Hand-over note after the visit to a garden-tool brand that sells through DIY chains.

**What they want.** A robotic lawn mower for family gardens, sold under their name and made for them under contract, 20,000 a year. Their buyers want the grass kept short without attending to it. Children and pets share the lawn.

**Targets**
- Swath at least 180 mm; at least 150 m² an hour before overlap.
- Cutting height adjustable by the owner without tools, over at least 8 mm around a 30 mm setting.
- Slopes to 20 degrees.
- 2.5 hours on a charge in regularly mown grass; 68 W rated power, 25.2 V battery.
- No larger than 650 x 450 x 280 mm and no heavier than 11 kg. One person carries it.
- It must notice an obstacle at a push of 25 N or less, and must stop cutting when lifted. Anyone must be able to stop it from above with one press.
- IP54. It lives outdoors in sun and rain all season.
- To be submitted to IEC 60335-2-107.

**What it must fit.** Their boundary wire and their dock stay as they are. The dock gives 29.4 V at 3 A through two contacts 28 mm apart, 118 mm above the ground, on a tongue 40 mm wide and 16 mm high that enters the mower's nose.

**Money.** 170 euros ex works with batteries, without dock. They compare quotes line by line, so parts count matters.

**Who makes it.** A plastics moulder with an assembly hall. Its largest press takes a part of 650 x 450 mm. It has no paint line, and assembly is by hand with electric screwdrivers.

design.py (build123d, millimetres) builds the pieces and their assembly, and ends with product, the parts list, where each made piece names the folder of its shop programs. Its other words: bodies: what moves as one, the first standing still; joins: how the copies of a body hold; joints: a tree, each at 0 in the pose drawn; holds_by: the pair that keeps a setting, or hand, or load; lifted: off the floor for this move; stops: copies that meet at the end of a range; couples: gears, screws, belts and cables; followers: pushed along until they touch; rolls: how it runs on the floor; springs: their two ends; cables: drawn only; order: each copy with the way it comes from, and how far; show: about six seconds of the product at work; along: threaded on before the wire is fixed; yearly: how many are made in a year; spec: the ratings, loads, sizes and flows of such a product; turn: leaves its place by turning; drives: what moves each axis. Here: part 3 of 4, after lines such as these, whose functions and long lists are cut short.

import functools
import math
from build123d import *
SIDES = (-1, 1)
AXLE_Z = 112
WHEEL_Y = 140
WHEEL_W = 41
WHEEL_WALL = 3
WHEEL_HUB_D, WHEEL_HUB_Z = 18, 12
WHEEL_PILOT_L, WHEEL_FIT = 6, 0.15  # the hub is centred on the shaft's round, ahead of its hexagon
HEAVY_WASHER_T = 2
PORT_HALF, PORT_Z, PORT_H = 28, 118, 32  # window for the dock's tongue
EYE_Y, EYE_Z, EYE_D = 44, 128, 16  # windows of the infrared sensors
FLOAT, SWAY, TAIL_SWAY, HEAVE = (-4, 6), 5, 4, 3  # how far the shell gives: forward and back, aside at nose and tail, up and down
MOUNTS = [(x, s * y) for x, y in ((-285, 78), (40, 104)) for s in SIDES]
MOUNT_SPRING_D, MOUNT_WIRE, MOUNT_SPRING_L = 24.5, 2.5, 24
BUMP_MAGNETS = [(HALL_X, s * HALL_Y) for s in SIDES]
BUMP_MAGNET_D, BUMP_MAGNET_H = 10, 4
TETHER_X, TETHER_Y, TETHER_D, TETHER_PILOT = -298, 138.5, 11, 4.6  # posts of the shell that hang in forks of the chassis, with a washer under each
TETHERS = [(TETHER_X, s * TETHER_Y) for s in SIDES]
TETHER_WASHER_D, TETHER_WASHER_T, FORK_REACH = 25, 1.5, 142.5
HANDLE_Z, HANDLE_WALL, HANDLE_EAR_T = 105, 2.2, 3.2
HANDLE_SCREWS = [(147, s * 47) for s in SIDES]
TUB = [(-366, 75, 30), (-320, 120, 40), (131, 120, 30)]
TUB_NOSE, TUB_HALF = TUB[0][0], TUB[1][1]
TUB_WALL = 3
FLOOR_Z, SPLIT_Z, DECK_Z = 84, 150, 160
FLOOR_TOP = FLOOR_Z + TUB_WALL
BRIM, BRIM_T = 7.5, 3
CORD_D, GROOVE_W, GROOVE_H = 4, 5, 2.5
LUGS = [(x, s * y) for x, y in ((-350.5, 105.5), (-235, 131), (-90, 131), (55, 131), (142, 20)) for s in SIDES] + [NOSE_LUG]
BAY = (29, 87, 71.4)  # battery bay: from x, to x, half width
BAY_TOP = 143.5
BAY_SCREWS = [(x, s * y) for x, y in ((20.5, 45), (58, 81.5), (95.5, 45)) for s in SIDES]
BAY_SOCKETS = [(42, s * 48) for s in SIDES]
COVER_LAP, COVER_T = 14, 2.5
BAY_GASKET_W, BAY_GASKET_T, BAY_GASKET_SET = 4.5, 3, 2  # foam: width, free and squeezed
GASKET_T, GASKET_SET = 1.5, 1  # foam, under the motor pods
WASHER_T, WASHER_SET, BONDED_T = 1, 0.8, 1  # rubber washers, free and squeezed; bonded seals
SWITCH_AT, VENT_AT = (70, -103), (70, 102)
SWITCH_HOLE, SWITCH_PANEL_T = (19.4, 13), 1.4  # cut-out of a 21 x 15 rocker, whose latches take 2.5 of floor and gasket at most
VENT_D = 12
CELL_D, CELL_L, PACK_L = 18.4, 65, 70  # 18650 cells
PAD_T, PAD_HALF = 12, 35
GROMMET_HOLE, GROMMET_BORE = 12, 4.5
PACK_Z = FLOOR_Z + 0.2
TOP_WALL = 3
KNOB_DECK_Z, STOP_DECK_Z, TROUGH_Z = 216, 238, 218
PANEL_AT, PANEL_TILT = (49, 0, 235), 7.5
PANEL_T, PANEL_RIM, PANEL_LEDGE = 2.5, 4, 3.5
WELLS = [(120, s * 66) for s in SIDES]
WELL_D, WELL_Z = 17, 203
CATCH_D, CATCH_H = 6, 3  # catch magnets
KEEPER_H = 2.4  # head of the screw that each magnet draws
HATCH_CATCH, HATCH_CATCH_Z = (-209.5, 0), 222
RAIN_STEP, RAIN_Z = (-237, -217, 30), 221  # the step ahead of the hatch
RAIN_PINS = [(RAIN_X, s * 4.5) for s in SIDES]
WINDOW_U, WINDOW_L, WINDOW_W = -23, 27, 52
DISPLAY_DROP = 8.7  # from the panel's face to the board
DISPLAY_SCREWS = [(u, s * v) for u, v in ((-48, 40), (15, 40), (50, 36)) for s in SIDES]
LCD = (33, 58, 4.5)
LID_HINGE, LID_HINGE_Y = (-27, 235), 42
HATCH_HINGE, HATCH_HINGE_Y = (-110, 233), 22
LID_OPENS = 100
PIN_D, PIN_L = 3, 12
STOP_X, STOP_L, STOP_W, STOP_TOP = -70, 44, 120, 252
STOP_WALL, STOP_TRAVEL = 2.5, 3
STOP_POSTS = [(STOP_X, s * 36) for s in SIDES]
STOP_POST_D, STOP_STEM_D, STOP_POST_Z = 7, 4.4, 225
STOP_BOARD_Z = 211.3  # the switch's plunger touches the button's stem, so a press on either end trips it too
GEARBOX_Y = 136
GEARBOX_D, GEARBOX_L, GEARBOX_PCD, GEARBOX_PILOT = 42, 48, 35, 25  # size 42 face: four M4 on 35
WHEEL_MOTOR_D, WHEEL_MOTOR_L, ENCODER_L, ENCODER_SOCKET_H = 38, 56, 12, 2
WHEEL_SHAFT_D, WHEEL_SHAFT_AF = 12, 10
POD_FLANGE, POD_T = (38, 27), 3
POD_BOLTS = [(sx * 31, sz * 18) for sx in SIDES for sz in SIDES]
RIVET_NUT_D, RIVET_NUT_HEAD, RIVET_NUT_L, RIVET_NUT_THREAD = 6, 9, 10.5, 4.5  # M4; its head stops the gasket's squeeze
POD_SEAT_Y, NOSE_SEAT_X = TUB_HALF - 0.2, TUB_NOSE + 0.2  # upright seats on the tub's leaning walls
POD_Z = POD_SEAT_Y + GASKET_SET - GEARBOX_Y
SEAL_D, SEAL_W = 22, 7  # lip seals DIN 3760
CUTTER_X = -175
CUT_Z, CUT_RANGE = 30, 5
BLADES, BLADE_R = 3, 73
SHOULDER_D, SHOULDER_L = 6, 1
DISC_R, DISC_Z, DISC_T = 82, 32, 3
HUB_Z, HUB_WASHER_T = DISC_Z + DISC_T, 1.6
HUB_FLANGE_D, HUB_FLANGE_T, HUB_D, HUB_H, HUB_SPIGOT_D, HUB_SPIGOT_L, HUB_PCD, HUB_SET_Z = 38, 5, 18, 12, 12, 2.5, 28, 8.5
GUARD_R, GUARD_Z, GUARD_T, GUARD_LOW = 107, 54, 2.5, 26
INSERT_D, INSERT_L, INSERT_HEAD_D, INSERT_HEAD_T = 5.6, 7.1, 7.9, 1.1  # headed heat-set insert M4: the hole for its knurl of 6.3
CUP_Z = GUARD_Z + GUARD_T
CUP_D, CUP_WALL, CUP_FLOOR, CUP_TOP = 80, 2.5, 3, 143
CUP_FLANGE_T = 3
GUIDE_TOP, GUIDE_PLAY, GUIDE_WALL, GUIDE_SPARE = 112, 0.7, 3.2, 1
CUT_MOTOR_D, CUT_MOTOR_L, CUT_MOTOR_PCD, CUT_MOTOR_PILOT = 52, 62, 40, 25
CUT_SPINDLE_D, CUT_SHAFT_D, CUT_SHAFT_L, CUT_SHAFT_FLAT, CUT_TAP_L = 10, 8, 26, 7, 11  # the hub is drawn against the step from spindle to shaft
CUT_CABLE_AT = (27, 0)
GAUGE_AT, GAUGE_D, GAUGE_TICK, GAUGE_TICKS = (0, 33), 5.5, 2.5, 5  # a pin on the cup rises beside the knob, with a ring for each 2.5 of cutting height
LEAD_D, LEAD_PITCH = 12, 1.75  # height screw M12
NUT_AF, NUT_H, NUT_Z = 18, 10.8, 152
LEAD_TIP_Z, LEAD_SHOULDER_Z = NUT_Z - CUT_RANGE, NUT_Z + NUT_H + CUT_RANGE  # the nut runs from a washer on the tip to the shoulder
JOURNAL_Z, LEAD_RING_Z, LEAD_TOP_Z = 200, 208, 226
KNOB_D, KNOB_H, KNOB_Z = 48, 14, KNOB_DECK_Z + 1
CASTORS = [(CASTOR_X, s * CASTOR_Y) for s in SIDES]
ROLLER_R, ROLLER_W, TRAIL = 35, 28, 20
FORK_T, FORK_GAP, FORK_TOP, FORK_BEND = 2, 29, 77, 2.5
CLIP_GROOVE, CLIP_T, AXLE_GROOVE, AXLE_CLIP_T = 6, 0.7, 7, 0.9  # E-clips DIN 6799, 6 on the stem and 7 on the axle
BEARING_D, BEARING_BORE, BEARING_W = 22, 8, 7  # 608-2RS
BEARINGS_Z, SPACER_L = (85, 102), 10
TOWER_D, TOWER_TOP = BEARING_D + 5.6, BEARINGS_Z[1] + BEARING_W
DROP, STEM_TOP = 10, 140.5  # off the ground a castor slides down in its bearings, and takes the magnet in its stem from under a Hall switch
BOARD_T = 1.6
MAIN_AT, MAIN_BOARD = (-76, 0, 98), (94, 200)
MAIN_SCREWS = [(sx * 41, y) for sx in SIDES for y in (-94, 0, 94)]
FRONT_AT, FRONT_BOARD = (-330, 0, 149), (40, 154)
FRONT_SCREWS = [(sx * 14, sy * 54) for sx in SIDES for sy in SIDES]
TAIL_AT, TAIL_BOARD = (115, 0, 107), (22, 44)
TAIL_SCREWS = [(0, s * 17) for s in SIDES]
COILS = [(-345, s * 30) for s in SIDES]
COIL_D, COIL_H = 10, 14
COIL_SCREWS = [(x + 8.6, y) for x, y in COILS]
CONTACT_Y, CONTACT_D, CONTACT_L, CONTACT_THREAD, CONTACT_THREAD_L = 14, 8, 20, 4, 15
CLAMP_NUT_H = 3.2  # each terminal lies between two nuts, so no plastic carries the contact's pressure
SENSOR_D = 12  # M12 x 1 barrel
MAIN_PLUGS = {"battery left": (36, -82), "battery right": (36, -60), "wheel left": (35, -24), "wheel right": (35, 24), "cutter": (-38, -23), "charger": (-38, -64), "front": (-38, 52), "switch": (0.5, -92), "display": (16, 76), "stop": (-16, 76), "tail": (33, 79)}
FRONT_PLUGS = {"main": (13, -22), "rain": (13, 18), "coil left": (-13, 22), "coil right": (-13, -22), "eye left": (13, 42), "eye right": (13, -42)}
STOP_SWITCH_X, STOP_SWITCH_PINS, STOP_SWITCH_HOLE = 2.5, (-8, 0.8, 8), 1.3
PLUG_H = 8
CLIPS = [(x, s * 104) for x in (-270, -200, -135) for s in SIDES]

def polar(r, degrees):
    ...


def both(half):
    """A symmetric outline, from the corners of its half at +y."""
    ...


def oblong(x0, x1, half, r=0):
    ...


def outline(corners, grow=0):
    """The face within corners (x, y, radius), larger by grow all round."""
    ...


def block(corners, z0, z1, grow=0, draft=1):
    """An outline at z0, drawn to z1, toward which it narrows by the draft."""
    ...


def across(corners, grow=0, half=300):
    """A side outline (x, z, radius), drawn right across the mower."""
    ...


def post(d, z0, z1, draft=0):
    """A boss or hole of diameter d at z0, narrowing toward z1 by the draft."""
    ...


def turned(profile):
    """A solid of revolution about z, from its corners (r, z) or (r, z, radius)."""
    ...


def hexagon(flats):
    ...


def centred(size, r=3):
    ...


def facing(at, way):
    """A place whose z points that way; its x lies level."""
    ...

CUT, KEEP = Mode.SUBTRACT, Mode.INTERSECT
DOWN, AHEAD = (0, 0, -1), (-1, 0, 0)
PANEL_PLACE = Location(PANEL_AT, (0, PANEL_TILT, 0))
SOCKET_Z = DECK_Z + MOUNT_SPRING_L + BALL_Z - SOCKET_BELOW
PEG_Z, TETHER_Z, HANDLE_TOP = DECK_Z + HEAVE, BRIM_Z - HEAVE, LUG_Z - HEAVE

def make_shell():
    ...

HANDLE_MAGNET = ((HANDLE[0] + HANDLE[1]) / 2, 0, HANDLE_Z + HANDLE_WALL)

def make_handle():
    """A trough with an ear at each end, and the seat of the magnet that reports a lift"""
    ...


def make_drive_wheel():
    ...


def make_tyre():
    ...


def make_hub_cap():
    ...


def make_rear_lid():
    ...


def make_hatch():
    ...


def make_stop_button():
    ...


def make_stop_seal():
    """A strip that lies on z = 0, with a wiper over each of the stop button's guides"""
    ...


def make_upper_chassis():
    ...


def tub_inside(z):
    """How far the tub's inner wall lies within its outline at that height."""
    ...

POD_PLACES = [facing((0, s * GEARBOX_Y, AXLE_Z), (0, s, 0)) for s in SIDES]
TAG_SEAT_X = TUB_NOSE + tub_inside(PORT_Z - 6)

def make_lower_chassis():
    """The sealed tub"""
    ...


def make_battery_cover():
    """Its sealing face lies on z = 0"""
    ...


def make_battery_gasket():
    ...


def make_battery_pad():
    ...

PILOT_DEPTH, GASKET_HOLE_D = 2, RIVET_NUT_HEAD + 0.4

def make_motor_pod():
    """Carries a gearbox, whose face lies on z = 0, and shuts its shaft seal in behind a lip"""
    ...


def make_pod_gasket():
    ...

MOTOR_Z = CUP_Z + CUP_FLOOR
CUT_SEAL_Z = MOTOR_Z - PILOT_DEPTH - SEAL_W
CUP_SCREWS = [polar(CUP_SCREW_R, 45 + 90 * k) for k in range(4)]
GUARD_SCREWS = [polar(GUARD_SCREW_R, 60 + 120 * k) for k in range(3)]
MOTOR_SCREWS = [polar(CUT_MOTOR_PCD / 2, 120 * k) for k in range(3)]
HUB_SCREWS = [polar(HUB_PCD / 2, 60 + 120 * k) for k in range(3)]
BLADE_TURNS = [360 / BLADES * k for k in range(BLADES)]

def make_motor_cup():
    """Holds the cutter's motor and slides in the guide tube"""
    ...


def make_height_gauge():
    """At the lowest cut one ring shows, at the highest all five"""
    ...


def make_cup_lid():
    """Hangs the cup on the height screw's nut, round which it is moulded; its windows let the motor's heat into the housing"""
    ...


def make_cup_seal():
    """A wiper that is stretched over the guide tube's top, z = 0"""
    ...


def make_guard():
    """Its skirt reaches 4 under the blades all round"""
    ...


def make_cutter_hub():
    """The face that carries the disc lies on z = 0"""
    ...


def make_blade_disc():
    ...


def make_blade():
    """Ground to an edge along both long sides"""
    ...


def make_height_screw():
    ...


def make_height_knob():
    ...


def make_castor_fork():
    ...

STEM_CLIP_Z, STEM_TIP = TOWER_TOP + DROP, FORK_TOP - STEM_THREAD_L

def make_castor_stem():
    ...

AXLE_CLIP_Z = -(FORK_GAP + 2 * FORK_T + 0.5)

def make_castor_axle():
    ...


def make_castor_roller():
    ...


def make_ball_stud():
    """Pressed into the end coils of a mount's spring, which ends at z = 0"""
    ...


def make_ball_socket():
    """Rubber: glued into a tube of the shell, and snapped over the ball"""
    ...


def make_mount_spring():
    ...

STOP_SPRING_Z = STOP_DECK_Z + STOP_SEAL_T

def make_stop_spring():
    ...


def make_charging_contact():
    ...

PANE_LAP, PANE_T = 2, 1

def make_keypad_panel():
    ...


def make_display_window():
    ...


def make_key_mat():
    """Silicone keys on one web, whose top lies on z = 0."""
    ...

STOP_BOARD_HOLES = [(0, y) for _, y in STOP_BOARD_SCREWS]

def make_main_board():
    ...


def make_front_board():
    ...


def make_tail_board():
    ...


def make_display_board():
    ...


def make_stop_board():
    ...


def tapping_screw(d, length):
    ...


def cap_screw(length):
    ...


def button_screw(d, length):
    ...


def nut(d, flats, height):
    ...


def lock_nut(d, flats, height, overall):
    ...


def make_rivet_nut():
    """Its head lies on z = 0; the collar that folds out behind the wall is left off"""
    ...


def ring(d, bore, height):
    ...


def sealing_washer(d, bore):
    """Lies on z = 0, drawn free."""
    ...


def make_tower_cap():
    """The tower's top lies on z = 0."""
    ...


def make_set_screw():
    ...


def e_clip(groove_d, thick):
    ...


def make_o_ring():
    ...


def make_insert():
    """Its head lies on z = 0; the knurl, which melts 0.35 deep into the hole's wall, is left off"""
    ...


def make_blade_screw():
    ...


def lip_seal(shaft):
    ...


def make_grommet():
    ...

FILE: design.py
def make_battery_socket():
    with BuildPart() as part:
        r = GROMMET_HOLE / 2
        add(turned([(3.5, -5), (r - 0.5, -5), (r + 0.5, -3.4), (r + 0.5, -TUB_WALL), (r, -TUB_WALL), (r, 0), (r + 2, 0), (r + 2, 2), (3, 2), (3, 5), (0, 5), (0, -1), (3.5, -1)]))
    return part.part


PLUG_ARM, PLUG_ARM_Z = 13, -8


def make_battery_plug():
    """As it sits in its socket."""
    with BuildPart() as part:
        add(turned([(0, -11), (5, -11, 1), (5, -5), (3.5, -5), (3.5, -1.2), (0, -1.2)]))
        add(post(5.5, 0, PLUG_ARM).moved(facing((0, 0, PLUG_ARM_Z), (1, 0, 0))))
    return part.part


def make_sealing_cord():
    with BuildPart() as cord:
        path = outline(both(TUB), GROOVE_W / 2).outer_wire()
        with BuildSketch(Plane(path @ 0, z_dir=path % 0)):
            Circle(CORD_D / 2)
        sweep(path=path)
    return cord.part


def make_gearbox():
    """Three planetary stages, 150:1, with its brushed motor and Hall encoder behind."""
    can = -GEARBOX_L - WHEEL_MOTOR_L
    with BuildPart() as unit:
        add(post(GEARBOX_D, 0, -GEARBOX_L))
        chamfer(unit.edges().filter_by(GeomType.CIRCLE), 0.5)
        for z in (-10, 4 - GEARBOX_L):  # joints of output flange, ring gear and motor flange
            add(post(GEARBOX_D, z, z - 0.6) - post(GEARBOX_D - 1, z, z - 0.6), mode=CUT)
        add(post(GEARBOX_PILOT, 0, 1.8))
        add(post(WHEEL_SHAFT_D + 0.1, 2, -12), mode=CUT)
        with PolarLocations(GEARBOX_PCD / 2, 4, 45):
            add(post(4, 0, -8), mode=CUT)
        add(post(WHEEL_MOTOR_D, -GEARBOX_L, can))
        add(post(WHEEL_MOTOR_D - 3, can, can - ENCODER_L))
        with Locations((0, 0, can - ENCODER_L)):
            Box(14, 6, 2 * ENCODER_SOCKET_H)  # six-way socket
    return unit.part


WHEEL_SHAFT_L = WHEEL_Y + WHEEL_W - WHEEL_WALL - GEARBOX_Y


def make_wheel_shaft():
    shoulder = WHEEL_Y + WHEEL_HUB_Z + WHEEL_PILOT_L - GEARBOX_Y - 0.3
    with BuildPart() as shaft:
        add(post(WHEEL_SHAFT_D, -12, shoulder))
        add(block(hexagon(WHEEL_SHAFT_AF), shoulder, WHEEL_SHAFT_L, draft=0))
        add(post(WHEEL_SHAFT_AF, WHEEL_SHAFT_L, -12, -45), mode=KEEP)
        add(post(5, WHEEL_SHAFT_L, WHEEL_SHAFT_L - 12), mode=CUT)
    return shaft.part


def make_cutter_motor():
    """Brushless, on two ball bearings, with Hall sensors and a thermistor; its face lies on z = 0."""
    with BuildPart() as motor:
        add(post(CUT_MOTOR_D, 0, CUT_MOTOR_L))
        chamfer(motor.edges().filter_by(GeomType.CIRCLE), 1)
        for z in (10, CUT_MOTOR_L - 14):  # joints of the end shields
            add(post(CUT_MOTOR_D, z, z + 0.6) - post(CUT_MOTOR_D - 1, z, z + 0.6), mode=CUT)
        add(post(CUT_MOTOR_PILOT, 0, -1.8))
        add(post(CUT_SPINDLE_D + 0.1, -2, 20), mode=CUT)
        with Locations(*MOTOR_SCREWS):
            add(post(4, 0, 8), mode=CUT)
    return motor.part


def make_cutter_shaft():
    with BuildPart() as shaft:
        step = HUB_Z + HUB_H - MOTOR_Z
        add(post(CUT_SPINDLE_D - 0.02, 20, step))
        add(post(CUT_SHAFT_D - 0.02, step, -CUT_SHAFT_L))
        chamfer(shaft.edges().group_by(Axis.Z)[0], 0.5)
        add(block(oblong(CUT_SHAFT_FLAT - CUT_SHAFT_D / 2, 6, 6), -CUT_SHAFT_L, step, draft=0), mode=CUT)
        add(post(4, -CUT_SHAFT_L, CUT_TAP_L - CUT_SHAFT_L), mode=CUT)
    return shaft.part


PACK_H = CELL_D * (1 + math.sqrt(3)) + 0.6


def make_battery_pack():
    """Seven cells round one another in a sleeve, with their protection board at one end."""
    with BuildPart() as pack:
        with BuildSketch():
            with Locations((0, 0), *[polar(CELL_D, 60 * k) for k in range(6)]):
                Circle(CELL_D / 2 + 0.3)
            Circle(CELL_D)
        extrude(amount=CELL_L + 1)
        add(block(hexagon(PACK_H - 12), CELL_L + 1, PACK_L, draft=0))
    return pack.part


SWITCH_BEZEL, SWITCH_BODY = centred((21, 15), 1), centred([v - 0.2 for v in SWITCH_HOLE], 0)


def make_switch_seal():
    with BuildPart() as seal:
        low, high = ((WASHER_SET + s * WASHER_T) / 2 for s in SIDES)
        add(block(SWITCH_BEZEL, low, high, draft=0) - block(SWITCH_BODY, low, high, draft=0))
    return seal.part


def make_main_switch():
    with BuildPart() as switch:
        w, grip = SWITCH_HOLE[0], SWITCH_PANEL_T + WASHER_SET + 0.05
        add(block(SWITCH_BEZEL, 0, 2, draft=0))
        add(across([(-8, 2, 0), (-8, 5, 0), (0, 3, 0), (8, 2.8, 0), (8, 2, 0)], half=5))
        add(block(SWITCH_BODY, 0, -12, draft=0))
        for s in SIDES:  # latches and tabs
            add(across([(s * (w / 2 - 0.2), -grip, 0), (s * (w / 2 + 0.5), -grip, 0), (s * (w / 2 - 0.2), -10, 0)], half=3))
            with Locations((s * 3.5, 0, -15)):
                Box(0.8, 4.8, 6)
    return switch.part


def make_vent():
    with BuildPart() as vent:
        add(post(VENT_D, 0, -10))
        add(block(hexagon(17), 0, 4, draft=0))
        add(post(15, 4, 6, 20))
        add(post(6, -10, 2), mode=CUT)
    return vent.part


SENSOR_L = 28


def make_infrared_sensor():
    with BuildPart() as sensor:
        add(turned([(0, -SENSOR_L), (SENSOR_D / 2, -SENSOR_L), (SENSOR_D / 2, 0), (8, 0), (8, 3), (SENSOR_D / 2, 3), (SENSOR_D / 2, 11, 1), (0, 11)]))
    return sensor.part


def make_boundary_coil():
    with BuildPart() as part:
        add(post(COIL_D, 0, COIL_H))
        fillet(part.edges().group_by(Axis.Z)[-1], 1)
    return part.part


TAG_T, TAG_L = 0.8, 15


def ring_terminal(d):
    with BuildPart() as tag:
        add(block(oblong(-d, TAG_L - 8, d, d - 0.2), 0, TAG_T, draft=0))
        add(post(d + 0.3, 0, TAG_T), mode=CUT)
        add(post(3.6, TAG_L - 9, TAG_L).moved(facing((0, 0, 2.1), (1, 0, 0))))
    return tag.part


def make_lcd():
    with BuildPart() as lcd:
        add(block(centred(LCD, 0), 0, LCD[2], draft=0))
        add(block(centred((WINDOW_L, WINDOW_W), 0), LCD[2], LCD[2] - 0.3, draft=0), mode=CUT)
    return lcd.part


MICRO_H, MICRO_FREE, MICRO_PRESS = 10.2, 3.5, 3.4


def make_microswitch():
    with BuildPart() as case:
        add(block(centred((19.8, 6.4), 0.4), 0, MICRO_H, draft=0))
        add(post(2.1, MICRO_H, MICRO_H - MICRO_PRESS - 1.2).moved(Pos(-STOP_SWITCH_X, 0)), mode=CUT)
        with Locations(*[(x, 0) for x in STOP_SWITCH_PINS]):
            add(post(1, 0, -3.5))
    return case.part


def make_microswitch_plunger():
    with BuildPart() as plunger:
        add(turned([(0, MICRO_H - 1.2), (1, MICRO_H - 1.2), (1, MICRO_H + MICRO_FREE, 0.4), (0, MICRO_H + MICRO_FREE)]))
    return plunger.part


# Places
WHEEL_PLACES = [facing((0, s * WHEEL_Y, AXLE_Z), (0, s, 0)) for s in SIDES]
CUTTER = Pos(CUTTER_X, 0)
BLADE_PLACES = [CUTTER * Rot(0, 0, a) * Pos(BLADE_R, 0, CUT_Z) for a in BLADE_TURNS]
CASTOR_PLACES = [Pos(*c) for c in CASTORS]
AXLE_PLACES = [facing((x + TRAIL, y - FORK_GAP / 2 - FORK_T, ROLLER_R), (0, -1, 0)) for x, y in CASTORS]
MOUNT_TOP = DECK_Z + MOUNT_SPRING_L
MAIN_PLACE, FRONT_PLACE, TAIL_PLACE = Pos(*MAIN_AT), facing(FRONT_AT, DOWN), Pos(*TAIL_AT)
DISPLAY_PLACE = PANEL_PLACE * Pos(0, 0, -DISPLAY_DROP - BOARD_T)
STOP_BOARD_PLACE = Pos(STOP_X, 0, STOP_BOARD_Z - BOARD_T)
COVER_Z = FLOOR_Z - BAY_GASKET_SET
BAY_X = (BAY[0] + BAY[1]) / 2
KEEPERS = [(*w, WELL_Z) for w in WELLS] + [(*HATCH_CATCH, HATCH_CATCH_Z)]
PINS = [(x, s * y, z) for (x, z), y in ((LID_HINGE, LID_HINGE_Y), (HATCH_HINGE, HATCH_HINGE_Y)) for s in SIDES]
TAG_PLACES = [Plane((TAG_SEAT_X + CLAMP_NUT_H, s * CONTACT_Y, PORT_Z), x_dir=(0, 0, 1), z_dir=(1, 0, 0)).location for s in SIDES]
RAIN_TAG_PLACES = [Plane((x, y, RAIN_Z - TOP_WALL), x_dir=(0, y, 0), z_dir=DOWN).location for x, y in RAIN_PINS]
EYE_PLACES = [facing((NOSE_SEAT_X, s * EYE_Y, EYE_Z), AHEAD) for s in SIDES]
CONTACT_PLACES = [facing((NOSE_SEAT_X, s * CONTACT_Y, PORT_Z), AHEAD) for s in SIDES]
VENT_PLACE = facing((*VENT_AT, FLOOR_Z), DOWN)
SWITCH_PLACE = facing((*SWITCH_AT, FLOOR_Z), DOWN)
SOCKET_PLACES = [Pos(x, y, BAY_TOP + TUB_WALL) for x, y in BAY_SOCKETS]
FLIP, ON_WASHER, ON_BONDED = Rot(180, 0, 0), Pos(0, 0, WASHER_SET), Pos(0, 0, BONDED_T)
GEARBOX_SCREW_PLACES = [p * Pos(*polar(GEARBOX_PCD / 2, 45 + 90 * k), POD_T) for p in POD_PLACES for k in range(4)]
POD_BOLT_PLACES = [p * Pos(x, y, POD_Z + POD_T) for p in POD_PLACES for x, y in POD_BOLTS]
MOTOR_SCREW_PLACES = [CUTTER * Pos(x, y, CUP_Z) * FLIP for x, y in MOTOR_SCREWS]

if __name__ == "__main__":
    wheel, tyre, cap, pod, pod_gasket = make_drive_wheel(), make_tyre(), make_hub_cap(), make_motor_pod(), make_pod_gasket()
    gearbox, wheel_shaft, wheel_seal = make_gearbox(), make_wheel_shaft(), lip_seal(WHEEL_SHAFT_D)
    fork, stem, axle, roller = make_castor_fork(), make_castor_stem(), make_castor_axle(), make_castor_roller()
    outer_ring, inner_ring, spacer = ring(BEARING_D, 12.7, BEARING_W), ring(12.5, BEARING_BORE, BEARING_W), ring(11, BEARING_BORE + 0.1, SPACER_L)
    stem_clip, axle_clip = e_clip(CLIP_GROOVE, CLIP_T), e_clip(AXLE_GROOVE, AXLE_CLIP_T)
    blade, blade_screw, insert = make_blade(), make_blade_screw(), make_insert()
    mount_spring, stud, socket, stop_spring = make_mount_spring(), make_ball_stud(), make_ball_socket(), make_stop_spring()
    long_screw, short_screw, small_screw, tiny_screw = tapping_screw(3.9, 16), tapping_screw(3.9, 13), tapping_screw(2.9, 9.5), tapping_screw(2.9, 8)
    m4x10, m4x16, button_m3, button_m4 = cap_screw(10), cap_screw(16), button_screw(3, 10), button_screw(4, 8)
    m5x10, m5x12, rivet_nut = button_screw(5, 10), button_screw(5, 12), make_rivet_nut()
    nut_m3, nut_m4, nut_m6, thin_nut = lock_nut(3, 5.5, 2.4, 4), lock_nut(4, 7, 3.2, 5), lock_nut(6, 10, 5.2, 7), nut(SENSOR_D, 18, 6)
    washer_m3, coil_washer, washer_m5, pin = ring(9, 3.2, 0.8), ring(11, 3.7, 0.8), ring(15, 5.3, HEAVY_WASHER_T), ring(PIN_D, 0, PIN_L)
    catch, bump_magnet = ring(CATCH_D, 0, CATCH_H), ring(BUMP_MAGNET_D, 0, BUMP_MAGNET_H)
    contact, tag, rain_tag, sensor, pickup = make_charging_contact(), ring_terminal(CONTACT_THREAD), ring_terminal(3), make_infrared_sensor(), make_boundary_coil()
    pack, pack_socket, pack_plug, tower_cap = make_battery_pack(), make_battery_socket(), make_battery_plug(), make_tower_cap()
    seal_m12, seal_m4, seal_m3 = sealing_washer(16, SENSOR_D), ring(7, 4.1, BONDED_T), ring(5.7, 3.05, BONDED_T)
    tether_washer, tether_screw, clamp_nut, grommet = ring(TETHER_WASHER_D, 6.4, TETHER_WASHER_T), tapping_screw(5.5, 16), nut(CONTACT_THREAD, 7, CLAMP_NUT_H), make_grommet()
    assembly = Compound(children=[
        Location() * make_lower_chassis(),  # Lower chassis-1
        Location() * make_upper_chassis(),  # Upper chassis-1
        Pos(0, 0, SPLIT_Z - GROOVE_H / 2) * make_sealing_cord(),  # Sealing cord-1
        *[Pos(x, y, SPLIT_Z + BRIM_T) * long_screw for x, y in LUGS],  # Housing screw
        Location() * make_shell(),  # Shell-1
        *[Pos(x, y, DECK_Z) * mount_spring for x, y in MOUNTS],  # Mount spring
        *[Pos(x, y, MOUNT_TOP) * stud for x, y in MOUNTS],  # Ball stud
        *[Pos(x, y, SOCKET_Z) * socket for x, y in MOUNTS],  # Ball socket

        *[Pos(x, y, PEG_Z) * bump_magnet for x, y in BUMP_MAGNETS],  # Bump magnet
        *[Pos(x, y, TETHER_Z) * FLIP * tether_washer for x, y in TETHERS],  # Tether washer
        *[Pos(x, y, TETHER_Z - TETHER_WASHER_T) * FLIP * tether_screw for x, y in TETHERS],  # Tether screw
        Location() * make_handle(),  # Handle-1
        Pos(*HANDLE_MAGNET) * bump_magnet,  # Handle magnet-1
        *[Pos(x, y, HANDLE_TOP - HANDLE_EAR_T) * FLIP * long_screw for x, y in HANDLE_SCREWS],  # Handle screw
        *[p * pod for p in POD_PLACES],  # Motor pod
        *[p * Pos(0, 0, POD_Z - (GASKET_T + GASKET_SET) / 2) * pod_gasket for p in POD_PLACES],  # Pod gasket
        *[p * gearbox for p in POD_PLACES],  # Wheel gear motor
        *[p * wheel_shaft for p in POD_PLACES],  # Wheel shaft
        *[p * Pos(0, 0, PILOT_DEPTH) * wheel_seal for p in POD_PLACES],  # Wheel seal
        *[p * ON_BONDED * m4x10 for p in GEARBOX_SCREW_PLACES],  # Gearbox screw
        *[p * seal_m4 for p in GEARBOX_SCREW_PLACES],  # Gearbox screw seal
        *[p * ON_BONDED * m4x16 for p in POD_BOLT_PLACES],  # Pod bolt
        *[p * seal_m4 for p in POD_BOLT_PLACES],  # Pod bolt seal
        *[p * Pos(0, 0, -POD_T - GASKET_SET) * rivet_nut for p in POD_BOLT_PLACES],  # Pod nut
        *[p * wheel for p in WHEEL_PLACES],  # Drive wheel
        *[p * tyre for p in WHEEL_PLACES],  # Tyre
        *[p * Pos(0, 0, WHEEL_W) * washer_m5 for p in WHEEL_PLACES],  # Wheel washer
        *[p * Pos(0, 0, WHEEL_W + HEAVY_WASHER_T) * m5x12 for p in WHEEL_PLACES],  # Wheel screw
        *[p * Pos(0, 0, WHEEL_W) * cap for p in WHEEL_PLACES],  # Hub cap
        *[p * Pos(0, 0, z) * outer_ring for p in CASTOR_PLACES for z in BEARINGS_Z],  # Bearing outer ring
        *[p * Pos(0, 0, z) * inner_ring for p in CASTOR_PLACES for z in BEARINGS_Z],  # Bearing inner ring
        *[p * Pos(0, 0, BEARINGS_Z[1] - SPACER_L) * spacer for p in CASTOR_PLACES],  # Bearing spacer
        *[p * stem for p in CASTOR_PLACES],  # Castor stem
        *[p * Pos(0, 0, STEM_TOP - CATCH_H) * catch for p in CASTOR_PLACES],  # Lift magnet
        *[p * fork for p in CASTOR_PLACES],  # Castor fork
        *[p * Pos(0, 0, FORK_TOP - FORK_T) * FLIP * nut_m6 for p in CASTOR_PLACES],  # Castor nut
        *[p * Pos(0, 0, STEM_CLIP_Z) * stem_clip for p in CASTOR_PLACES],  # Stem clip
        *[p * Pos(0, 0, TOWER_TOP) * tower_cap for p in CASTOR_PLACES],  # Tower cap
        *[p * axle for p in AXLE_PLACES],  # Castor axle
        *[p * Pos(0, 0, AXLE_CLIP_Z - AXLE_CLIP_T) * axle_clip for p in AXLE_PLACES],  # Axle clip
        *[p * Pos(0, 0, -FORK_GAP / 2 - FORK_T) * roller for p in AXLE_PLACES],  # Castor roller
        CUTTER * make_motor_cup(),  # Motor cup-1
        CUTTER * make_cup_lid(),  # Cup lid-1
        *[CUTTER * Pos(x, y, CUP_TOP + CUP_FLANGE_T) * small_screw for x, y in CUP_SCREWS],  # Cup screw
        CUTTER * Pos(0, 0, GUIDE_TOP) * make_cup_seal(),  # Cup seal-1
        CUTTER * Pos(0, 0, MOTOR_Z) * make_cutter_motor(),  # Cutter motor-1
        CUTTER * Pos(0, 0, MOTOR_Z) * make_cutter_shaft(),  # Cutter shaft-1
        CUTTER * Pos(0, 0, CUT_SEAL_Z + SEAL_W) * FLIP * lip_seal(CUT_SPINDLE_D),  # Cutter seal-1
        *[p * ON_BONDED * m4x10 for p in MOTOR_SCREW_PLACES],  # Motor screw
        *[p * seal_m4 for p in MOTOR_SCREW_PLACES],  # Motor screw seal
        CUTTER * make_guard(),  # Guard-1
        *[CUTTER * Pos(x, y, GUARD_Z) * FLIP * short_screw for x, y in GUARD_SCREWS],  # Guard screw
        CUTTER * Pos(0, 0, HUB_Z) * make_cutter_hub(),  # Cutter hub-1
        facing((CUTTER_X + CUT_SHAFT_FLAT - CUT_SHAFT_D / 2 + 6, 0, HUB_Z + HUB_SET_Z), (1, 0, 0)) * make_set_screw(),  # Set screw-1
        CUTTER * Pos(0, 0, HUB_Z - HUB_SPIGOT_L) * FLIP * ring(HUB_SPIGOT_D, 4.3, HUB_WASHER_T),  # Hub washer-1
        CUTTER * Pos(0, 0, HUB_Z - HUB_SPIGOT_L - HUB_WASHER_T) * FLIP * button_screw(4, 10),  # Hub screw-1
        CUTTER * make_blade_disc(),  # Blade disc-1
        *[CUTTER * Pos(x, y, DISC_Z) * FLIP * button_m4 for x, y in HUB_SCREWS],  # Disc screw
        *[p * Pos(0, 0, SHOULDER_L + INSERT_L) * insert for p in BLADE_PLACES],  # Blade insert
        *[p * Pos(0, 0, 0.03) * blade for p in BLADE_PLACES],  # Blade
        *[p * FLIP * blade_screw for p in BLADE_PLACES],  # Blade screw
        CUTTER * Pos(0, 0, NUT_Z) * nut(LEAD_D, NUT_AF, NUT_H),  # Height nut-1
        CUTTER * make_height_screw(),  # Height screw-1
        CUTTER * Pos(0, 0, LEAD_TIP_Z) * FLIP * washer_m5,  # Height washer-1
        CUTTER * Pos(0, 0, LEAD_TIP_Z - HEAVY_WASHER_T) * FLIP * m5x10,  # Tip screw-1
        CUTTER * Pos(0, 0, LEAD_RING_Z) * make_o_ring(),  # Height seal-1
        CUTTER * Pos(0, 0, KNOB_Z) * make_height_knob(),  # Height knob-1
        CUTTER * Pos(0, 0, LEAD_TOP_Z + 2.5) * button_m4,  # Knob screw-1
        CUTTER * Pos(*GAUGE_AT) * make_height_gauge(),  # Height gauge-1
        CUTTER * Pos(*GAUGE_AT, KNOB_DECK_Z) * grommet,  # Gauge grommet-1
        Location() * make_rear_lid(),  # Rear lid-1
        Location() * make_hatch(),  # Hatch-1
        *[facing((x, y - PIN_L / 2, z), (0, 1, 0)) * pin for x, y, z in PINS],  # Hinge pin
        *[Pos(x, y, z - CATCH_H) * catch for x, y, z in KEEPERS],  # Catch magnet
        *[Pos(x, y, z + KEEPER_H) * FLIP * tiny_screw for x, y, z in KEEPERS],  # Keeper screw
        Location() * make_stop_button(),  # Stop button-1
        Pos(0, 0, STOP_DECK_Z) * make_stop_seal(),  # Stop seal-1
        *[Pos(x, y, STOP_SPRING_Z) * stop_spring for x, y in STOP_POSTS],  # Stop spring
        *[Pos(x, y, STOP_POST_Z) * FLIP * washer_m3 for x, y in STOP_POSTS],  # Stop washer
        *[Pos(x, y, STOP_POST_Z - 0.8) * FLIP * small_screw for x, y in STOP_POSTS],  # Stop screw
        STOP_BOARD_PLACE * make_stop_board(),  # Stop board-1
        Pos(STOP_X + STOP_SWITCH_X, 0, STOP_BOARD_Z) * make_microswitch(),  # Stop switch-1
        Pos(STOP_X, 0, STOP_BOARD_Z) * make_microswitch_plunger(),  # Stop plunger-1
        *[STOP_BOARD_PLACE * Pos(x, y) * FLIP * small_screw for x, y in STOP_BOARD_HOLES],  # Stop board screw
        PANEL_PLACE * make_keypad_panel(),  # Keypad panel-1
        PANEL_PLACE * Pos(0, 0, -PANE_T - 0.05) * make_display_window(),  # Display window-1
        PANEL_PLACE * Pos(0, 0, -PANEL_T) * make_key_mat(),  # Key mat-1
        DISPLAY_PLACE * make_display_board(),  # Display board-1
        DISPLAY_PLACE * Pos(WINDOW_U, 0, BOARD_T) * make_lcd(),  # Display-1
        *[DISPLAY_PLACE * Pos(u, v) * FLIP * tiny_screw for u, v in DISPLAY_SCREWS],  # Display screw
        MAIN_PLACE * make_main_board(),  # Main board-1
        *[MAIN_PLACE * Pos(x, y, BOARD_T) * small_screw for x, y in MAIN_SCREWS],  # Main board screw
        FRONT_PLACE * make_front_board(),  # Front board-1
        *[FRONT_PLACE * Pos(x, y, BOARD_T) * small_screw for x, y in FRONT_SCREWS],  # Front board screw
        TAIL_PLACE * make_tail_board(),  # Tail board-1
        *[TAIL_PLACE * Pos(x, y, BOARD_T) * small_screw for x, y in TAIL_SCREWS],  # Tail board screw
        *[Pos(x, y, FLOOR_TOP) * pickup for x, y in COILS],  # Boundary coil
        *[Pos(x, y, FLOOR_TOP + COIL_H) * coil_washer for x, y in COIL_SCREWS],  # Coil washer
        *[Pos(x, y, FLOOR_TOP + COIL_H + 0.8) * small_screw for x, y in COIL_SCREWS],  # Coil screw
        *[p * ON_WASHER * sensor for p in EYE_PLACES],  # Infrared sensor
        *[p * seal_m12 for p in EYE_PLACES],  # Sensor seal
        *[facing((TUB_NOSE + tub_inside(EYE_Z - 7), s * EYE_Y, EYE_Z), (1, 0, 0)) * thin_nut for s in SIDES],  # Sensor nut
        *[p * ON_BONDED * contact for p in CONTACT_PLACES],  # Charging contact
        *[p * seal_m4 for p in CONTACT_PLACES],  # Contact seal
        *[p * Pos(0, 0, -CLAMP_NUT_H) * clamp_nut for p in TAG_PLACES],  # Contact clamp nut
        *[p * tag for p in TAG_PLACES],  # Contact terminal
        *[p * Pos(0, 0, TAG_T) * nut_m4 for p in TAG_PLACES],  # Contact nut
        *[Pos(x, y, RAIN_Z) * ON_BONDED * button_m3 for x, y in RAIN_PINS],  # Rain electrode
        *[Pos(x, y, RAIN_Z) * seal_m3 for x, y in RAIN_PINS],  # Rain seal
        *[p * rain_tag for p in RAIN_TAG_PLACES],  # Rain terminal
        *[p * Pos(0, 0, TAG_T) * nut_m3 for p in RAIN_TAG_PLACES],  # Rain nut
        SWITCH_PLACE * ON_WASHER * make_main_switch(),  # Main switch-1
        SWITCH_PLACE * make_switch_seal(),  # Switch seal-1
        VENT_PLACE * ON_WASHER * make_vent(),  # Vent-1
        VENT_PLACE * seal_m12,  # Vent seal-1
        Pos(*VENT_AT, FLOOR_TOP) * thin_nut,  # Vent nut-1
        *[p * pack_socket for p in SOCKET_PLACES],  # Battery socket
        *[p * pack_plug for p in SOCKET_PLACES],  # Battery plug
        CUTTER * Pos(*CUT_CABLE_AT, CUP_TOP + CUP_FLANGE_T) * grommet,  # Cup grommet-1
        Pos(0, 0, BAY_TOP - PAD_T) * make_battery_pad(),  # Battery pad-1
        *[facing((BAY_X, s * 0.3, PACK_Z + PACK_H / 2), (0, s, 0)) * pack for s in SIDES],  # Battery pack
        Pos(0, 0, FLOOR_Z - (BAY_GASKET_T + BAY_GASKET_SET) / 2) * make_battery_gasket(),  # Battery gasket-1
        Pos(0, 0, COVER_Z) * make_battery_cover(),  # Battery cover-1
        *[Pos(x, y, COVER_Z - COVER_T) * FLIP * short_screw for x, y in BAY_SCREWS],  # Cover screw
    ])


def copies(name, count, first=1):
    return [f"{name}-{k}" for k in range(first, first + count)]


def made(name, material, finish, **more):
    return {name: {"folder": name.lower().replace(" ", "_"), "material": material, "finish": finish, **more}}


def bought(names, what, **more):
    return {name: {"bought": what, **more} for name in names.split(", ")}


def thread(male, d, pitch, start, end):
    return {"male": male, "d": d, "pitch": pitch, "from": list(start), "to": list(end)}


def put(names, way=None, travel=30, **more):
    """One step of the assembly."""
    return {"put": [names] if isinstance(names, str) else names, **({"from": list(way), "travel": travel} if way else {}), **more}


def group(name, *steps):
    return {"group": name, "steps": list(steps)}


def spot(place, *point):
    return tuple((place * Pos(*point)).position)


def lead(d, colour, *points, moving=0):
    """A cable through points; the first few may ride on the cutter's cup."""
    way = [Vector(p) for p in points]
    runs = [(b - a).normalized() for a, b in zip(way, way[1:])]
    headings = [(a + b).normalized() for a, b in zip([runs[0], *runs], [*runs, runs[-1]])]
    return {"d": d, "finish": f"{colour} rubber", "through": [["cup" if k < moving else "frame", list(p), list(h)] for k, (p, h) in enumerate(zip(way, headings))]}


def plug(place, at, rise=14):
    """The last two points of a cable that ends in a board's socket."""
    return spot(place, *at, BOARD_T + PLUG_H + rise), spot(place, *at, BOARD_T + 1)


def main_plug(name, rise=14):
    return plug(MAIN_PLACE, MAIN_PLUGS[name], rise)


def front_plug(name, rise=8):
    return plug(FRONT_PLACE, FRONT_PLUGS[name], rise)


def along_wall(side, z):
    return [(x + end, y, FLOOR_TOP + z) for x, y in CLIPS if y * side > 0 for end in (-5, 3)]


def pack_lead(socket, side, d, colour, aside):
    """One core from a pack's plug, in a loop over the pack, to its protection board."""
    loop = [(68, side * 44, 139 + aside), (81, side * 53, 139 + aside), (72, side * 66, 139 + aside), (54, side * 67, 139 + aside), (38 - aside, side * 68, 128), (40 - aside, side * 68, 114)]
    return lead(d, colour, spot(socket, PLUG_ARM, 0, PLUG_ARM_Z + aside), *loop)


def coil_lead(hand, side, x, y, aside, colour):
    top = FLOOR_TOP + COIL_H
    way = [(x, y, top), (x, y, top + 3), (x + 8, y - 3 * side, 110), (-305, side * 18, 102), (-275, side * 12, 100), (-262, side * 10, 111), (-275, side * 8, 122), (-326, side * 8, 126), (-339, side * 19, 128), *front_plug(f"coil {hand}", 2)]
    return lead(1.2, colour, *[Vector(p) + (0, aside, 0) for p in way])


PACK_CORES = [(1.8, "red", 1.5), (1, "yellow", 0), (1.8, "black", -1.5)]  # plus, thermistor, minus
UP, BACK = (0, 0, 1), (1, 0, 0)
HANDS = (("left", -1, 1), ("right", 1, 2))  # name, side, number of the copy
GREY, BLACK, GREEN = "#38383c plastic", "#1c1c1e plastic", "green"
GEAR_MOTOR = "planetary gear motor 42 mm, 150:1, 24 V, 26 rpm, 4.5 N m, 1.2 A, with Hall encoder and two output ball bearings"
CUTTER_MOTOR = "brushless DC motor 52 mm, 24 V, 45 W, 3500 rpm, 0.12 N m, with Hall sensors, winding thermistor, two ball bearings and a stepped shaft tapped M4"
CASTOR_BEARING = "sealed ball bearing 608-2RS, 8 x 22 x 7"
MICROSWITCH = "sealed snap-action switch with long-stroke plunger and board pins, 20 x 10, trips at 0.7 of 3.4 mm, 2 A 30 V, IP67"
BONDED = "stainless steel ring with a nitrile rubber lip"
KNOB_TURN = CUT_RANGE / LEAD_PITCH * 360
ENCODER_Y = GEARBOX_Y - GEARBOX_L - WHEEL_MOTOR_L - ENCODER_L - ENCODER_SOCKET_H
CUP_LEAD_X = CUTTER_X + CUT_CABLE_AT[0]
YAW_X = MOUNTS[-1][0]
YAW = math.degrees(SWAY / (YAW_X - TETHER_X))


def sealed(screws, seals, way, travel=30):
    """Screws that go in with their bonded seals, which hold on the threads by their lips."""
    inward = tuple(-v for v in way)
    return [step for screw, seal in zip(screws, seals) for step in (group(f"sealed {screw}", put(screw), put(seal, inward, 25)), put(f"@sealed {screw}", way, travel))]


def drive_steps(hand, s, n):
    out, back = (0, s, 0), (0, -s, 0)
    four = lambda name: copies(name, 4, 4 * n - 3)
    return [
        put(four("Pod nut"), out, 20),
        group(f"{hand} drive", put(f"Motor pod-{n}"), put(f"Wheel seal-{n}", back), put([f"Wheel gear motor-{n}", f"Wheel shaft-{n}"], back, 65), *sealed(four("Gearbox screw"), four("Gearbox screw seal"), out), put(f"Pod gasket-{n}", back, 110)),
        put(f"@{hand} drive", out, 125),
        *sealed(four("Pod bolt"), four("Pod bolt seal"), out, 20),
    ]


def castor_steps(hand, s, n):
    low, high = 2 * n - 1, 2 * n
    return [
        put([f"Bearing outer ring-{low}", f"Bearing inner ring-{low}"], DOWN),
        put(f"Bearing spacer-{n}", UP, 70),
        put([f"Bearing outer ring-{high}", f"Bearing inner ring-{high}"], UP, 60),
        group(f"{hand} castor", put(f"Castor fork-{n}"), put(f"Castor stem-{n}", UP), put(f"Lift magnet-{n}", UP), put(f"Castor nut-{n}", DOWN), put(f"Castor roller-{n}", DOWN, 60), put(f"Castor axle-{n}", (0, -1, 0), 45), put(f"Axle clip-{n}", AHEAD, 15)),
        put(f"@{hand} castor", DOWN, 65),
        put(f"Stem clip-{n}", AHEAD, 14),
        put(f"Tower cap-{n}", UP, 60),
    ]


def wheel_steps(hand, s, n):
    out = (0, s, 0)
    return [group(f"{hand} wheel", put(f"Drive wheel-{n}"), put(f"Tyre-{n}", out, 50)), put(f"@{hand} wheel", out, 45), put(f"Wheel washer-{n}", out), put(f"Wheel screw-{n}", out), put(f"Hub cap-{n}", out)]


PANEL_UP = spot(Rot(0, PANEL_TILT, 0), 0, 0, 1)
PANEL_DOWN = tuple(-v for v in PANEL_UP)

product = {
    "name": "Robotic lawn mower",
    "yearly": 20000,
    "pieces": {
        **made("Shell", "ASA", "#e6e4dc plastic"),
        **made("Handle", "ASA", BLACK),
        **made("Lower chassis", "PP-GF30", BLACK),
        **made("Upper chassis", "ASA", BLACK),
        **made("Rear lid", "ASA", GREY),
        **made("Hatch", "ASA", GREY),
        **made("Stop button", "ASA", "#d62434 plastic"),
        **made("Stop seal", "rubber EPDM", "black rubber"),
        **made("Keypad panel", "ASA", "#44484c plastic"),
        **made("Display window", "PC", "clear"),
        **made("Key mat", "silicone", "#c4c8cc rubber"),
        **made("Drive wheel", "PP-GF30", "#262628 plastic"),
        **made("Tyre", "TPE", "black rubber"),
        **made("Hub cap", "ASA", "#262628 plastic"),
        **made("Motor pod", "PA6-GF30", BLACK),
        **made("Pod gasket", "foam", "black foam"),
        **made("Motor cup", "PP-GF30", GREY),
        **made("Cup lid", "PP-GF30", GREY),
        **made("Cup seal", "rubber EPDM", "black rubber"),
        **made("Guard", "PP-GF30", BLACK),
        **made("Cutter hub", "aluminium 6061-T6", "aluminium", threads=[thread(False, 4, 0.7, (x, y, 0), (x, y, HUB_FLANGE_T)) for x, y in HUB_SCREWS] + [thread(False, 4, 0.7, (HUB_D / 2, 0, HUB_SET_Z), (CUT_SHAFT_D / 2, 0, HUB_SET_Z))]),
        **made("Blade disc", "PA6-GF30", BLACK),
        **made("Blade", "stainless steel 420", "stainless steel"),
        **made("Height screw", "brass C360", "brass"),
        **made("Height knob", "ASA", BLACK),
        **made("Height gauge", "acetal (POM)", "white plastic"),
        **made("Castor fork", "stainless steel 304", "stainless steel"),
        **made("Castor stem", "stainless steel 303", "stainless steel"),
        **made("Castor axle", "stainless steel 304", "stainless steel"),
        **made("Castor roller", "PP", BLACK),
        **made("Mount spring", "stainless steel 304", "stainless steel"),
        **made("Ball stud", "acetal (POM)", "white plastic"),
        **made("Ball socket", "rubber EPDM", "black rubber"),
        **made("Stop spring", "stainless steel 304", "stainless steel"),
        **made("Charging contact", "brass C360", "nickel"),
        **made("Battery cover", "PP-GF30", BLACK),
        **made("Battery gasket", "foam", "black foam"),
        **made("Battery pad", "foam", "dark grey foam"),
        **made("Main board", "FR4", GREEN),
        **made("Display board", "FR4", GREEN),
        **made("Front board", "FR4", GREEN),
        **made("Tail board", "FR4", GREEN),
        **made("Stop board", "FR4", GREEN),
        **bought("Wheel gear motor", GEAR_MOTOR, material="steel and zinc", finish="steel", grams=660, threads=[thread(False, 4, 0.7, (*p, 0), (*p, -8)) for p in (polar(GEARBOX_PCD / 2, 45 + 90 * k) for k in range(4))]),
        **bought("Wheel shaft", GEAR_MOTOR, material="stainless steel 420", finish="stainless steel", grams=40, threads=[thread(False, 5, 0.8, (0, 0, WHEEL_SHAFT_L), (0, 0, WHEEL_SHAFT_L - 12))]),
        **bought("Cutter motor", CUTTER_MOTOR, material="steel and aluminium", finish="steel", grams=580, threads=[thread(False, 4, 0.7, (*p, 0), (*p, 8)) for p in MOTOR_SCREWS]),
        **bought("Cutter shaft", CUTTER_MOTOR, material="stainless steel 420", finish="stainless steel", grams=24, threads=[thread(False, 4, 0.7, (0, 0, -CUT_SHAFT_L), (0, 0, CUT_TAP_L - CUT_SHAFT_L))]),
        **bought("Wheel seal", "rotary shaft seal 12 x 22 x 7, type A, nbr", material="rubber", finish="black rubber", grams=4),
        **bought("Cutter seal", "rotary shaft seal 10 x 22 x 7, type A, nbr", material="rubber", finish="black rubber", grams=5),
        **bought("Sealing cord", "closed-cell EPDM foam sealing cord 4 mm, joined to a ring", material="foam", finish="black foam", grams=9, flexible=True),
        **bought("Sensor seal, Vent seal", "EPDM sealing washer 16 x 12 x 1", material="rubber EPDM", finish="black rubber", grams=0.1, flexible=True),
        **bought("Switch seal", "EPDM panel gasket for a rocker switch 21 x 15", material="rubber EPDM", finish="black rubber", grams=0.1, flexible=True),
        **bought("Contact seal, Gearbox screw seal, Pod bolt seal, Motor screw seal", "self-centring bonded seal M4, 4.1 x 7 x 1", material=BONDED, finish="stainless steel", grams=0.15),
        **bought("Rain seal", "self-centring bonded seal M3, 3.05 x 5.7 x 1", material=BONDED, finish="stainless steel", grams=0.1),
        **bought("Tower cap", "push-on end cap for a tube of 27, 40 long", material="rubber EPDM", finish="black rubber", grams=9, flexible=True),
        **bought("Battery socket", "sealed snap-in panel socket, 3 poles, 6 A, hole 12, wall 3, with lead", material="PA6", finish="black plastic", grams=2),
        **bought("Battery plug", "angled cable plug, 3 poles, 6 A, keyed", material="PA6", finish="black plastic", grams=2),
        **bought("Pod nut", "blind rivet nut M4, flat head, sheet 2.5-4.5, stainless", material="stainless steel 304", finish="stainless steel", grams=1.6, threads=[thread(False, 4, 0.7, (0, 0, RIVET_NUT_THREAD - RIVET_NUT_L), (0, 0, -RIVET_NUT_L))]),
        **bought("Hinge pin", "grooved pin ISO 8745 3 x 12, stainless", material="stainless steel 303", finish="stainless steel", grams=0.7),  # grooved over its outer half; drawn plain
        **bought("Height seal", "ORING 7.5x1.5"),
        **bought("Cup grommet, Gauge grommet", "push-in sealing grommet, hole 12, cable 5 to 6, wall 3", material="rubber EPDM", finish="black rubber", grams=1, flexible=True),
        **bought("Bearing outer ring", CASTOR_BEARING, material="bearing steel 100Cr6", finish="steel", grams=8.5),
        **bought("Bearing inner ring", CASTOR_BEARING, material="bearing steel 100Cr6", finish="steel", grams=3.5),
        **bought("Bearing spacer", "spacer sleeve for 608 bearings, 8.1 x 11 x 10", material="stainless steel 304", finish="stainless steel", grams=3.4),
        **bought("Battery pack", "lithium-ion battery pack 25.2 V 2.2 Ah, seven 18650 cells, with protection board and thermistor", material="cells in a PVC sleeve", finish="blue plastic", grams=360),
        **bought("Main switch", "sealed rocker switch 21 x 15, cut-out 19.4 x 13, panel 1.5 to 2.5, 1-pole, 10 A", material="PA6", finish="black plastic", grams=5),
        **bought("Stop switch", MICROSWITCH, material="pbt", finish="black plastic", grams=1.6),
        **bought("Stop plunger", MICROSWITCH, material="pbt", finish="red plastic", grams=0.02),
        **bought("Display", "graphic LCD module 128 x 64, chip on glass, 58 x 33, 3.3 V, with backlight", material="glass", finish="#59625c plastic", grams=16),
        **bought("Infrared sensor", "infrared reflex sensor M12 x 1, 5 V 20 mA", material="PBT", finish="black plastic", grams=12, threads=[thread(True, SENSOR_D, 1, (0, 0, 0), (0, 0, -SENSOR_L))]),
        **bought("Boundary coil", "ferrite pick-up coil 100 mH, 10 x 14, with leads", material="ferrite and copper", finish="black plastic", grams=4),
        **bought("Vent", "membrane vent plug M12 x 1", material="PA6", finish="black plastic", grams=2, threads=[thread(True, VENT_D, 1, (0, 0, 0), (0, 0, -10))]),
        **bought("Contact terminal", "crimp ring terminal 1 mm2 for M4", material="copper", finish="tin", grams=0.9),
        **bought("Rain terminal", "crimp ring terminal 0.5 mm2 for M3", material="copper", finish="tin", grams=0.7),
        **bought("Blade screw", "blade shoulder screw M4 x 6, shoulder 6 x 1, stainless", material="stainless steel 304", finish="stainless steel", grams=2.2, threads=[thread(True, 4, 0.7, (0, 0, -SHOULDER_L), (0, 0, -SHOULDER_L - 6))]),
        **bought("Wheel washer, Height washer", "heavy washer DIN 7349 M5, 15 x 2, stainless", material="stainless steel 304", finish="stainless steel", grams=2.4),
        **bought("Coil washer", "large or penny washer ISO7093 M3.5, 11 x 0.8, stainless", material="stainless steel 304", finish="stainless steel", grams=0.5),
        **bought("Stop washer", "large or penny washer ISO7093 M3, 9 x 0.8, stainless", material="stainless steel 304", finish="stainless steel", grams=0.4),
        **bought("Hub washer", "heavy washer DIN 7349 M4, 12 x 1.6, stainless", material="stainless steel 304", finish="stainless steel", grams=1.2),
        **bought("Tether washer", "large or penny washer M6, 25 x 1.5, stainless", material="stainless steel 304", finish="stainless steel", grams=5.4),
        **bought("Bump magnet, Handle magnet", "MAGNET 10x4"),
        **bought("Catch magnet, Lift magnet", "MAGNET 6x3"),
        **bought("Blade insert", "headed heat-set insert M4 x 8.2, knurl 6.3, for a hole of 5.6", material="brass C360", finish="brass", grams=1.3, threads=[thread(False, 4, 0.7, (0, 0, INSERT_HEAD_T), (0, 0, -INSERT_L))]),
        **bought("Cup screw, Coil screw, Stop screw, Stop board screw, Main board screw, Front board screw, Tail board screw", "TAPPING 2.9x9.5", finish="zinc steel"),
        **bought("Display screw, Keeper screw", "TAPPING 2.9x8", finish="zinc steel"),
        # Screws that go into metal threads are bought with a dry locking patch, which their sizes don't name
        **{name: {"bought": size, "finish": "stainless steel"} for names, size in (
            ("Housing screw, Handle screw", "TAPPING 3.9x16"), ("Tether screw", "TAPPING 5.5x16"), ("Guard screw, Cover screw", "TAPPING 3.9x13"), ("Gearbox screw, Motor screw", "ISO4762 M4x10"), ("Pod bolt", "ISO4762 M4x16"),
            ("Disc screw, Knob screw", "ISO7380 M4x8"), ("Hub screw", "ISO7380 M4x10"), ("Wheel screw", "ISO7380 M5x12"), ("Tip screw", "ISO7380 M5x10"), ("Rain electrode", "ISO7380 M3x10"), ("Set screw", "ISO4026 M4x6"),
            ("Contact nut", "ISO10511 M4"), ("Contact clamp nut", "ISO4032 M4"), ("Rain nut", "ISO10511 M3"), ("Castor nut", "ISO7040 M6"), ("Height nut", "ISO4032 M12"), ("Sensor nut, Vent nut", "ISO4035 M12x1"),
            ("Stem clip", "DIN6799 6"), ("Axle clip", "DIN6799 7"),
        ) for name in names.split(", ")},
    },
    "bodies": {
        "frame": ["Lower chassis-1", "Upper chassis-1"],
        "shell": ["Shell-1", *copies("Ball socket", 4), *copies("Ball stud", 4), *copies("Bump magnet", 2), *copies("Tether washer", 2), *copies("Tether screw", 2), "Handle-1", "Handle magnet-1", *copies("Handle screw", 2)],
        **{f"{hand} wheel": [f"{name}-{n}" for name in ("Drive wheel", "Tyre", "Hub cap", "Wheel shaft", "Wheel washer", "Wheel screw")] for hand, s, n in HANDS},
        **{f"{hand} rings": [*copies("Bearing inner ring", 2, 2 * n - 1), f"Bearing spacer-{n}"] for hand, s, n in HANDS},
        **{f"{hand} castor": [f"{name}-{n}" for name in ("Castor fork", "Castor stem", "Lift magnet", "Castor nut", "Stem clip", "Castor axle", "Axle clip")] for hand, s, n in HANDS},
        **{f"{hand} roller": [f"Castor roller-{n}"] for hand, s, n in HANDS},
        "cup": ["Motor cup-1", "Cup lid-1", "Cutter motor-1", "Cutter seal-1", "Guard-1", "Height nut-1", "Height gauge-1", "Cup grommet-1", *copies("Cup screw", 4), *copies("Motor screw", 3), *copies("Motor screw seal", 3), *copies("Guard screw", 3)],
        "disc": ["Blade disc-1", "Cutter hub-1", "Cutter shaft-1", "Set screw-1", "Hub washer-1", "Hub screw-1", *copies("Disc screw", 3), *copies("Blade insert", BLADES), *copies("Blade screw", BLADES)],
        **{f"blade {n}": [f"Blade-{n}"] for n in range(1, BLADES + 1)},
        "knob": ["Height knob-1", "Height screw-1", "Height seal-1", "Knob screw-1", "Height washer-1", "Tip screw-1"],
        "lid": ["Rear lid-1", *copies("Keeper screw", 2)],
        "hatch": ["Hatch-1", "Keeper screw-3"],
        "stop button": ["Stop button-1", *copies("Stop washer", 2), *copies("Stop screw", 2)],
        "stop plunger": ["Stop plunger-1"],
    },
    "joins": [
        *[[f"Tyre-{n}", f"Drive wheel-{n}", "overmould"] for n in (1, 2)],
        *[[a, b, "press"] for a, b in (("Cup seal-1", "Lower chassis-1"), ("Tower cap-1", "Lower chassis-1"), ("Tower cap-2", "Lower chassis-1"), ("Stop seal-1", "Upper chassis-1"))],  # stretched on
        *[[f"{a}-{n}", f"{b}-{n}", how] for n in (1, 2) for a, b, how in (("Hub cap", "Drive wheel", "snap"), ("Wheel seal", "Motor pod", "press"), ("Battery plug", "Battery socket", "press"))],
        *[[c, "Lower chassis-1", "press"] for c in copies("Bearing outer ring", 4) + copies("Boundary coil", 2)],
        *[[c, "Lower chassis-1", "snap"] for c in copies("Battery socket", 2) + ["Main switch-1"]],
        *[[c, "Lower chassis-1", "crimp"] for c in copies("Pod nut", 8)],  # set from outside, like a blind rivet
        *[[f"Lift magnet-{n}", f"Castor stem-{n}", "glue"] for n in (1, 2)],  # south pole up
        *[[c, "Upper chassis-1", "press"] for c in copies("Hinge pin", 4) + copies("Mount spring", 4)],  # each spring grips its ball stud's barbed spigot as well
        *[[c, "Upper chassis-1", "glue"] for c in copies("Catch magnet", 3) + ["Keypad panel-1"]],
        *[[c, "Shell-1", "glue"] for c in copies("Ball socket", 4) + copies("Bump magnet", 2)],
        *[[a, b, "snap"] for a, b in zip(copies("Ball stud", 4), copies("Ball socket", 4))],
        *[[c, "Blade disc-1", "press"] for c in copies("Blade insert", BLADES)],  # knurled, and melted in
        ["Cutter seal-1", "Motor cup-1", "press"],
        ["Cup lid-1", "Height nut-1", "overmould"],
        ["Cup grommet-1", "Cup lid-1", "snap"],
        ["Gauge grommet-1", "Upper chassis-1", "snap"],
        ["Height gauge-1", "Cup lid-1", "snap"],
        ["Handle magnet-1", "Handle-1", "glue"],
        ["Display window-1", "Keypad panel-1", "glue"],
        ["Display-1", "Display board-1", "solder"],
        ["Stop switch-1", "Stop board-1", "solder"],
    ],

    "joints": [
        *[{"name": f"{hand} wheel", "type": "hinge", "on": "frame", "moves": f"{hand} wheel", "at": [0, s * WHEEL_Y, AXLE_Z], "axis": [0, -1, 0]} for hand, s, n in HANDS],
        {"name": "knob", "type": "hinge", "on": "frame", "moves": "knob", "at": [CUTTER_X, 0, KNOB_Z], "axis": [0, 0, 1], "range": [-KNOB_TURN, KNOB_TURN], "holds_by": ["Height seal-1", "Upper chassis-1"]},
        {"name": "height", "type": "slide", "on": "frame", "moves": "cup", "at": [CUTTER_X, 0, GUIDE_TOP], "axis": [0, 0, 1], "range": [-CUT_RANGE, CUT_RANGE]},
        {"name": "cutter", "type": "hinge", "on": "cup", "moves": "disc", "at": [CUTTER_X, 0, MOTOR_Z], "axis": [0, 0, -1]},  # clockwise from above, which tightens the hub's screw
        *[{"name": f"blade {n}", "type": "hinge", "on": "disc", "moves": f"blade {n}", "at": list(p.position), "axis": [0, 0, 1]} for n, p in enumerate(BLADE_PLACES, 1)],
        *[{"name": f"{hand} swivel", "type": "hinge", "on": "frame", "moves": f"{hand} rings", "at": [*CASTORS[n - 1], BEARINGS_Z[0]], "axis": [0, 0, 1]} for hand, s, n in HANDS],
        *[{"name": f"{hand} drop", "type": "slide", "on": f"{hand} rings", "moves": f"{hand} castor", "at": [*CASTORS[n - 1], BEARINGS_Z[0]], "axis": [0, 0, -1], "range": [0, DROP], "holds_by": "load", "lifted": True} for hand, s, n in HANDS],  # the ground holds it up
        *[{"name": f"{hand} roller", "type": "hinge", "on": f"{hand} castor", "moves": f"{hand} roller", "at": [CASTORS[n - 1][0] + TRAIL, CASTORS[n - 1][1], ROLLER_R], "axis": [0, -1, 0]} for hand, s, n in HANDS],
        {"name": "lid", "type": "hinge", "on": "frame", "moves": "lid", "at": [LID_HINGE[0], 0, LID_HINGE[1]], "axis": [0, -1, 0], "range": [0, LID_OPENS], "holds_by": "hand"},  # magnets hold both flaps shut, and their weight holds them open past centre
        {"name": "hatch", "type": "hinge", "on": "frame", "moves": "hatch", "at": [HATCH_HINGE[0], 0, HATCH_HINGE[1]], "axis": [0, 1, 0], "range": [0, LID_OPENS], "holds_by": "hand"},
        {"name": "stop", "type": "slide", "on": "frame", "moves": "stop button", "at": [STOP_X, 0, STOP_DECK_Z], "axis": [0, 0, -1], "range": [0, STOP_TRAVEL]},
        {"name": "stop plunger", "type": "slide", "on": "frame", "moves": "stop plunger", "at": [STOP_X, 0, STOP_BOARD_Z + MICRO_H], "axis": [0, 0, -1], "range": [0, MICRO_PRESS]},
        {"name": "bump", "type": "turn-slide", "on": "frame", "moves": "shell", "at": [YAW_X, 0, MOUNT_TOP], "axis": [1, 0, 0], "about": [0, 0, 1], "range": {"slide": list(FLOAT), "turn": [-YAW, YAW]}},  # the shell floats on its springs; its rise and its tail's sway have no joint
    ],
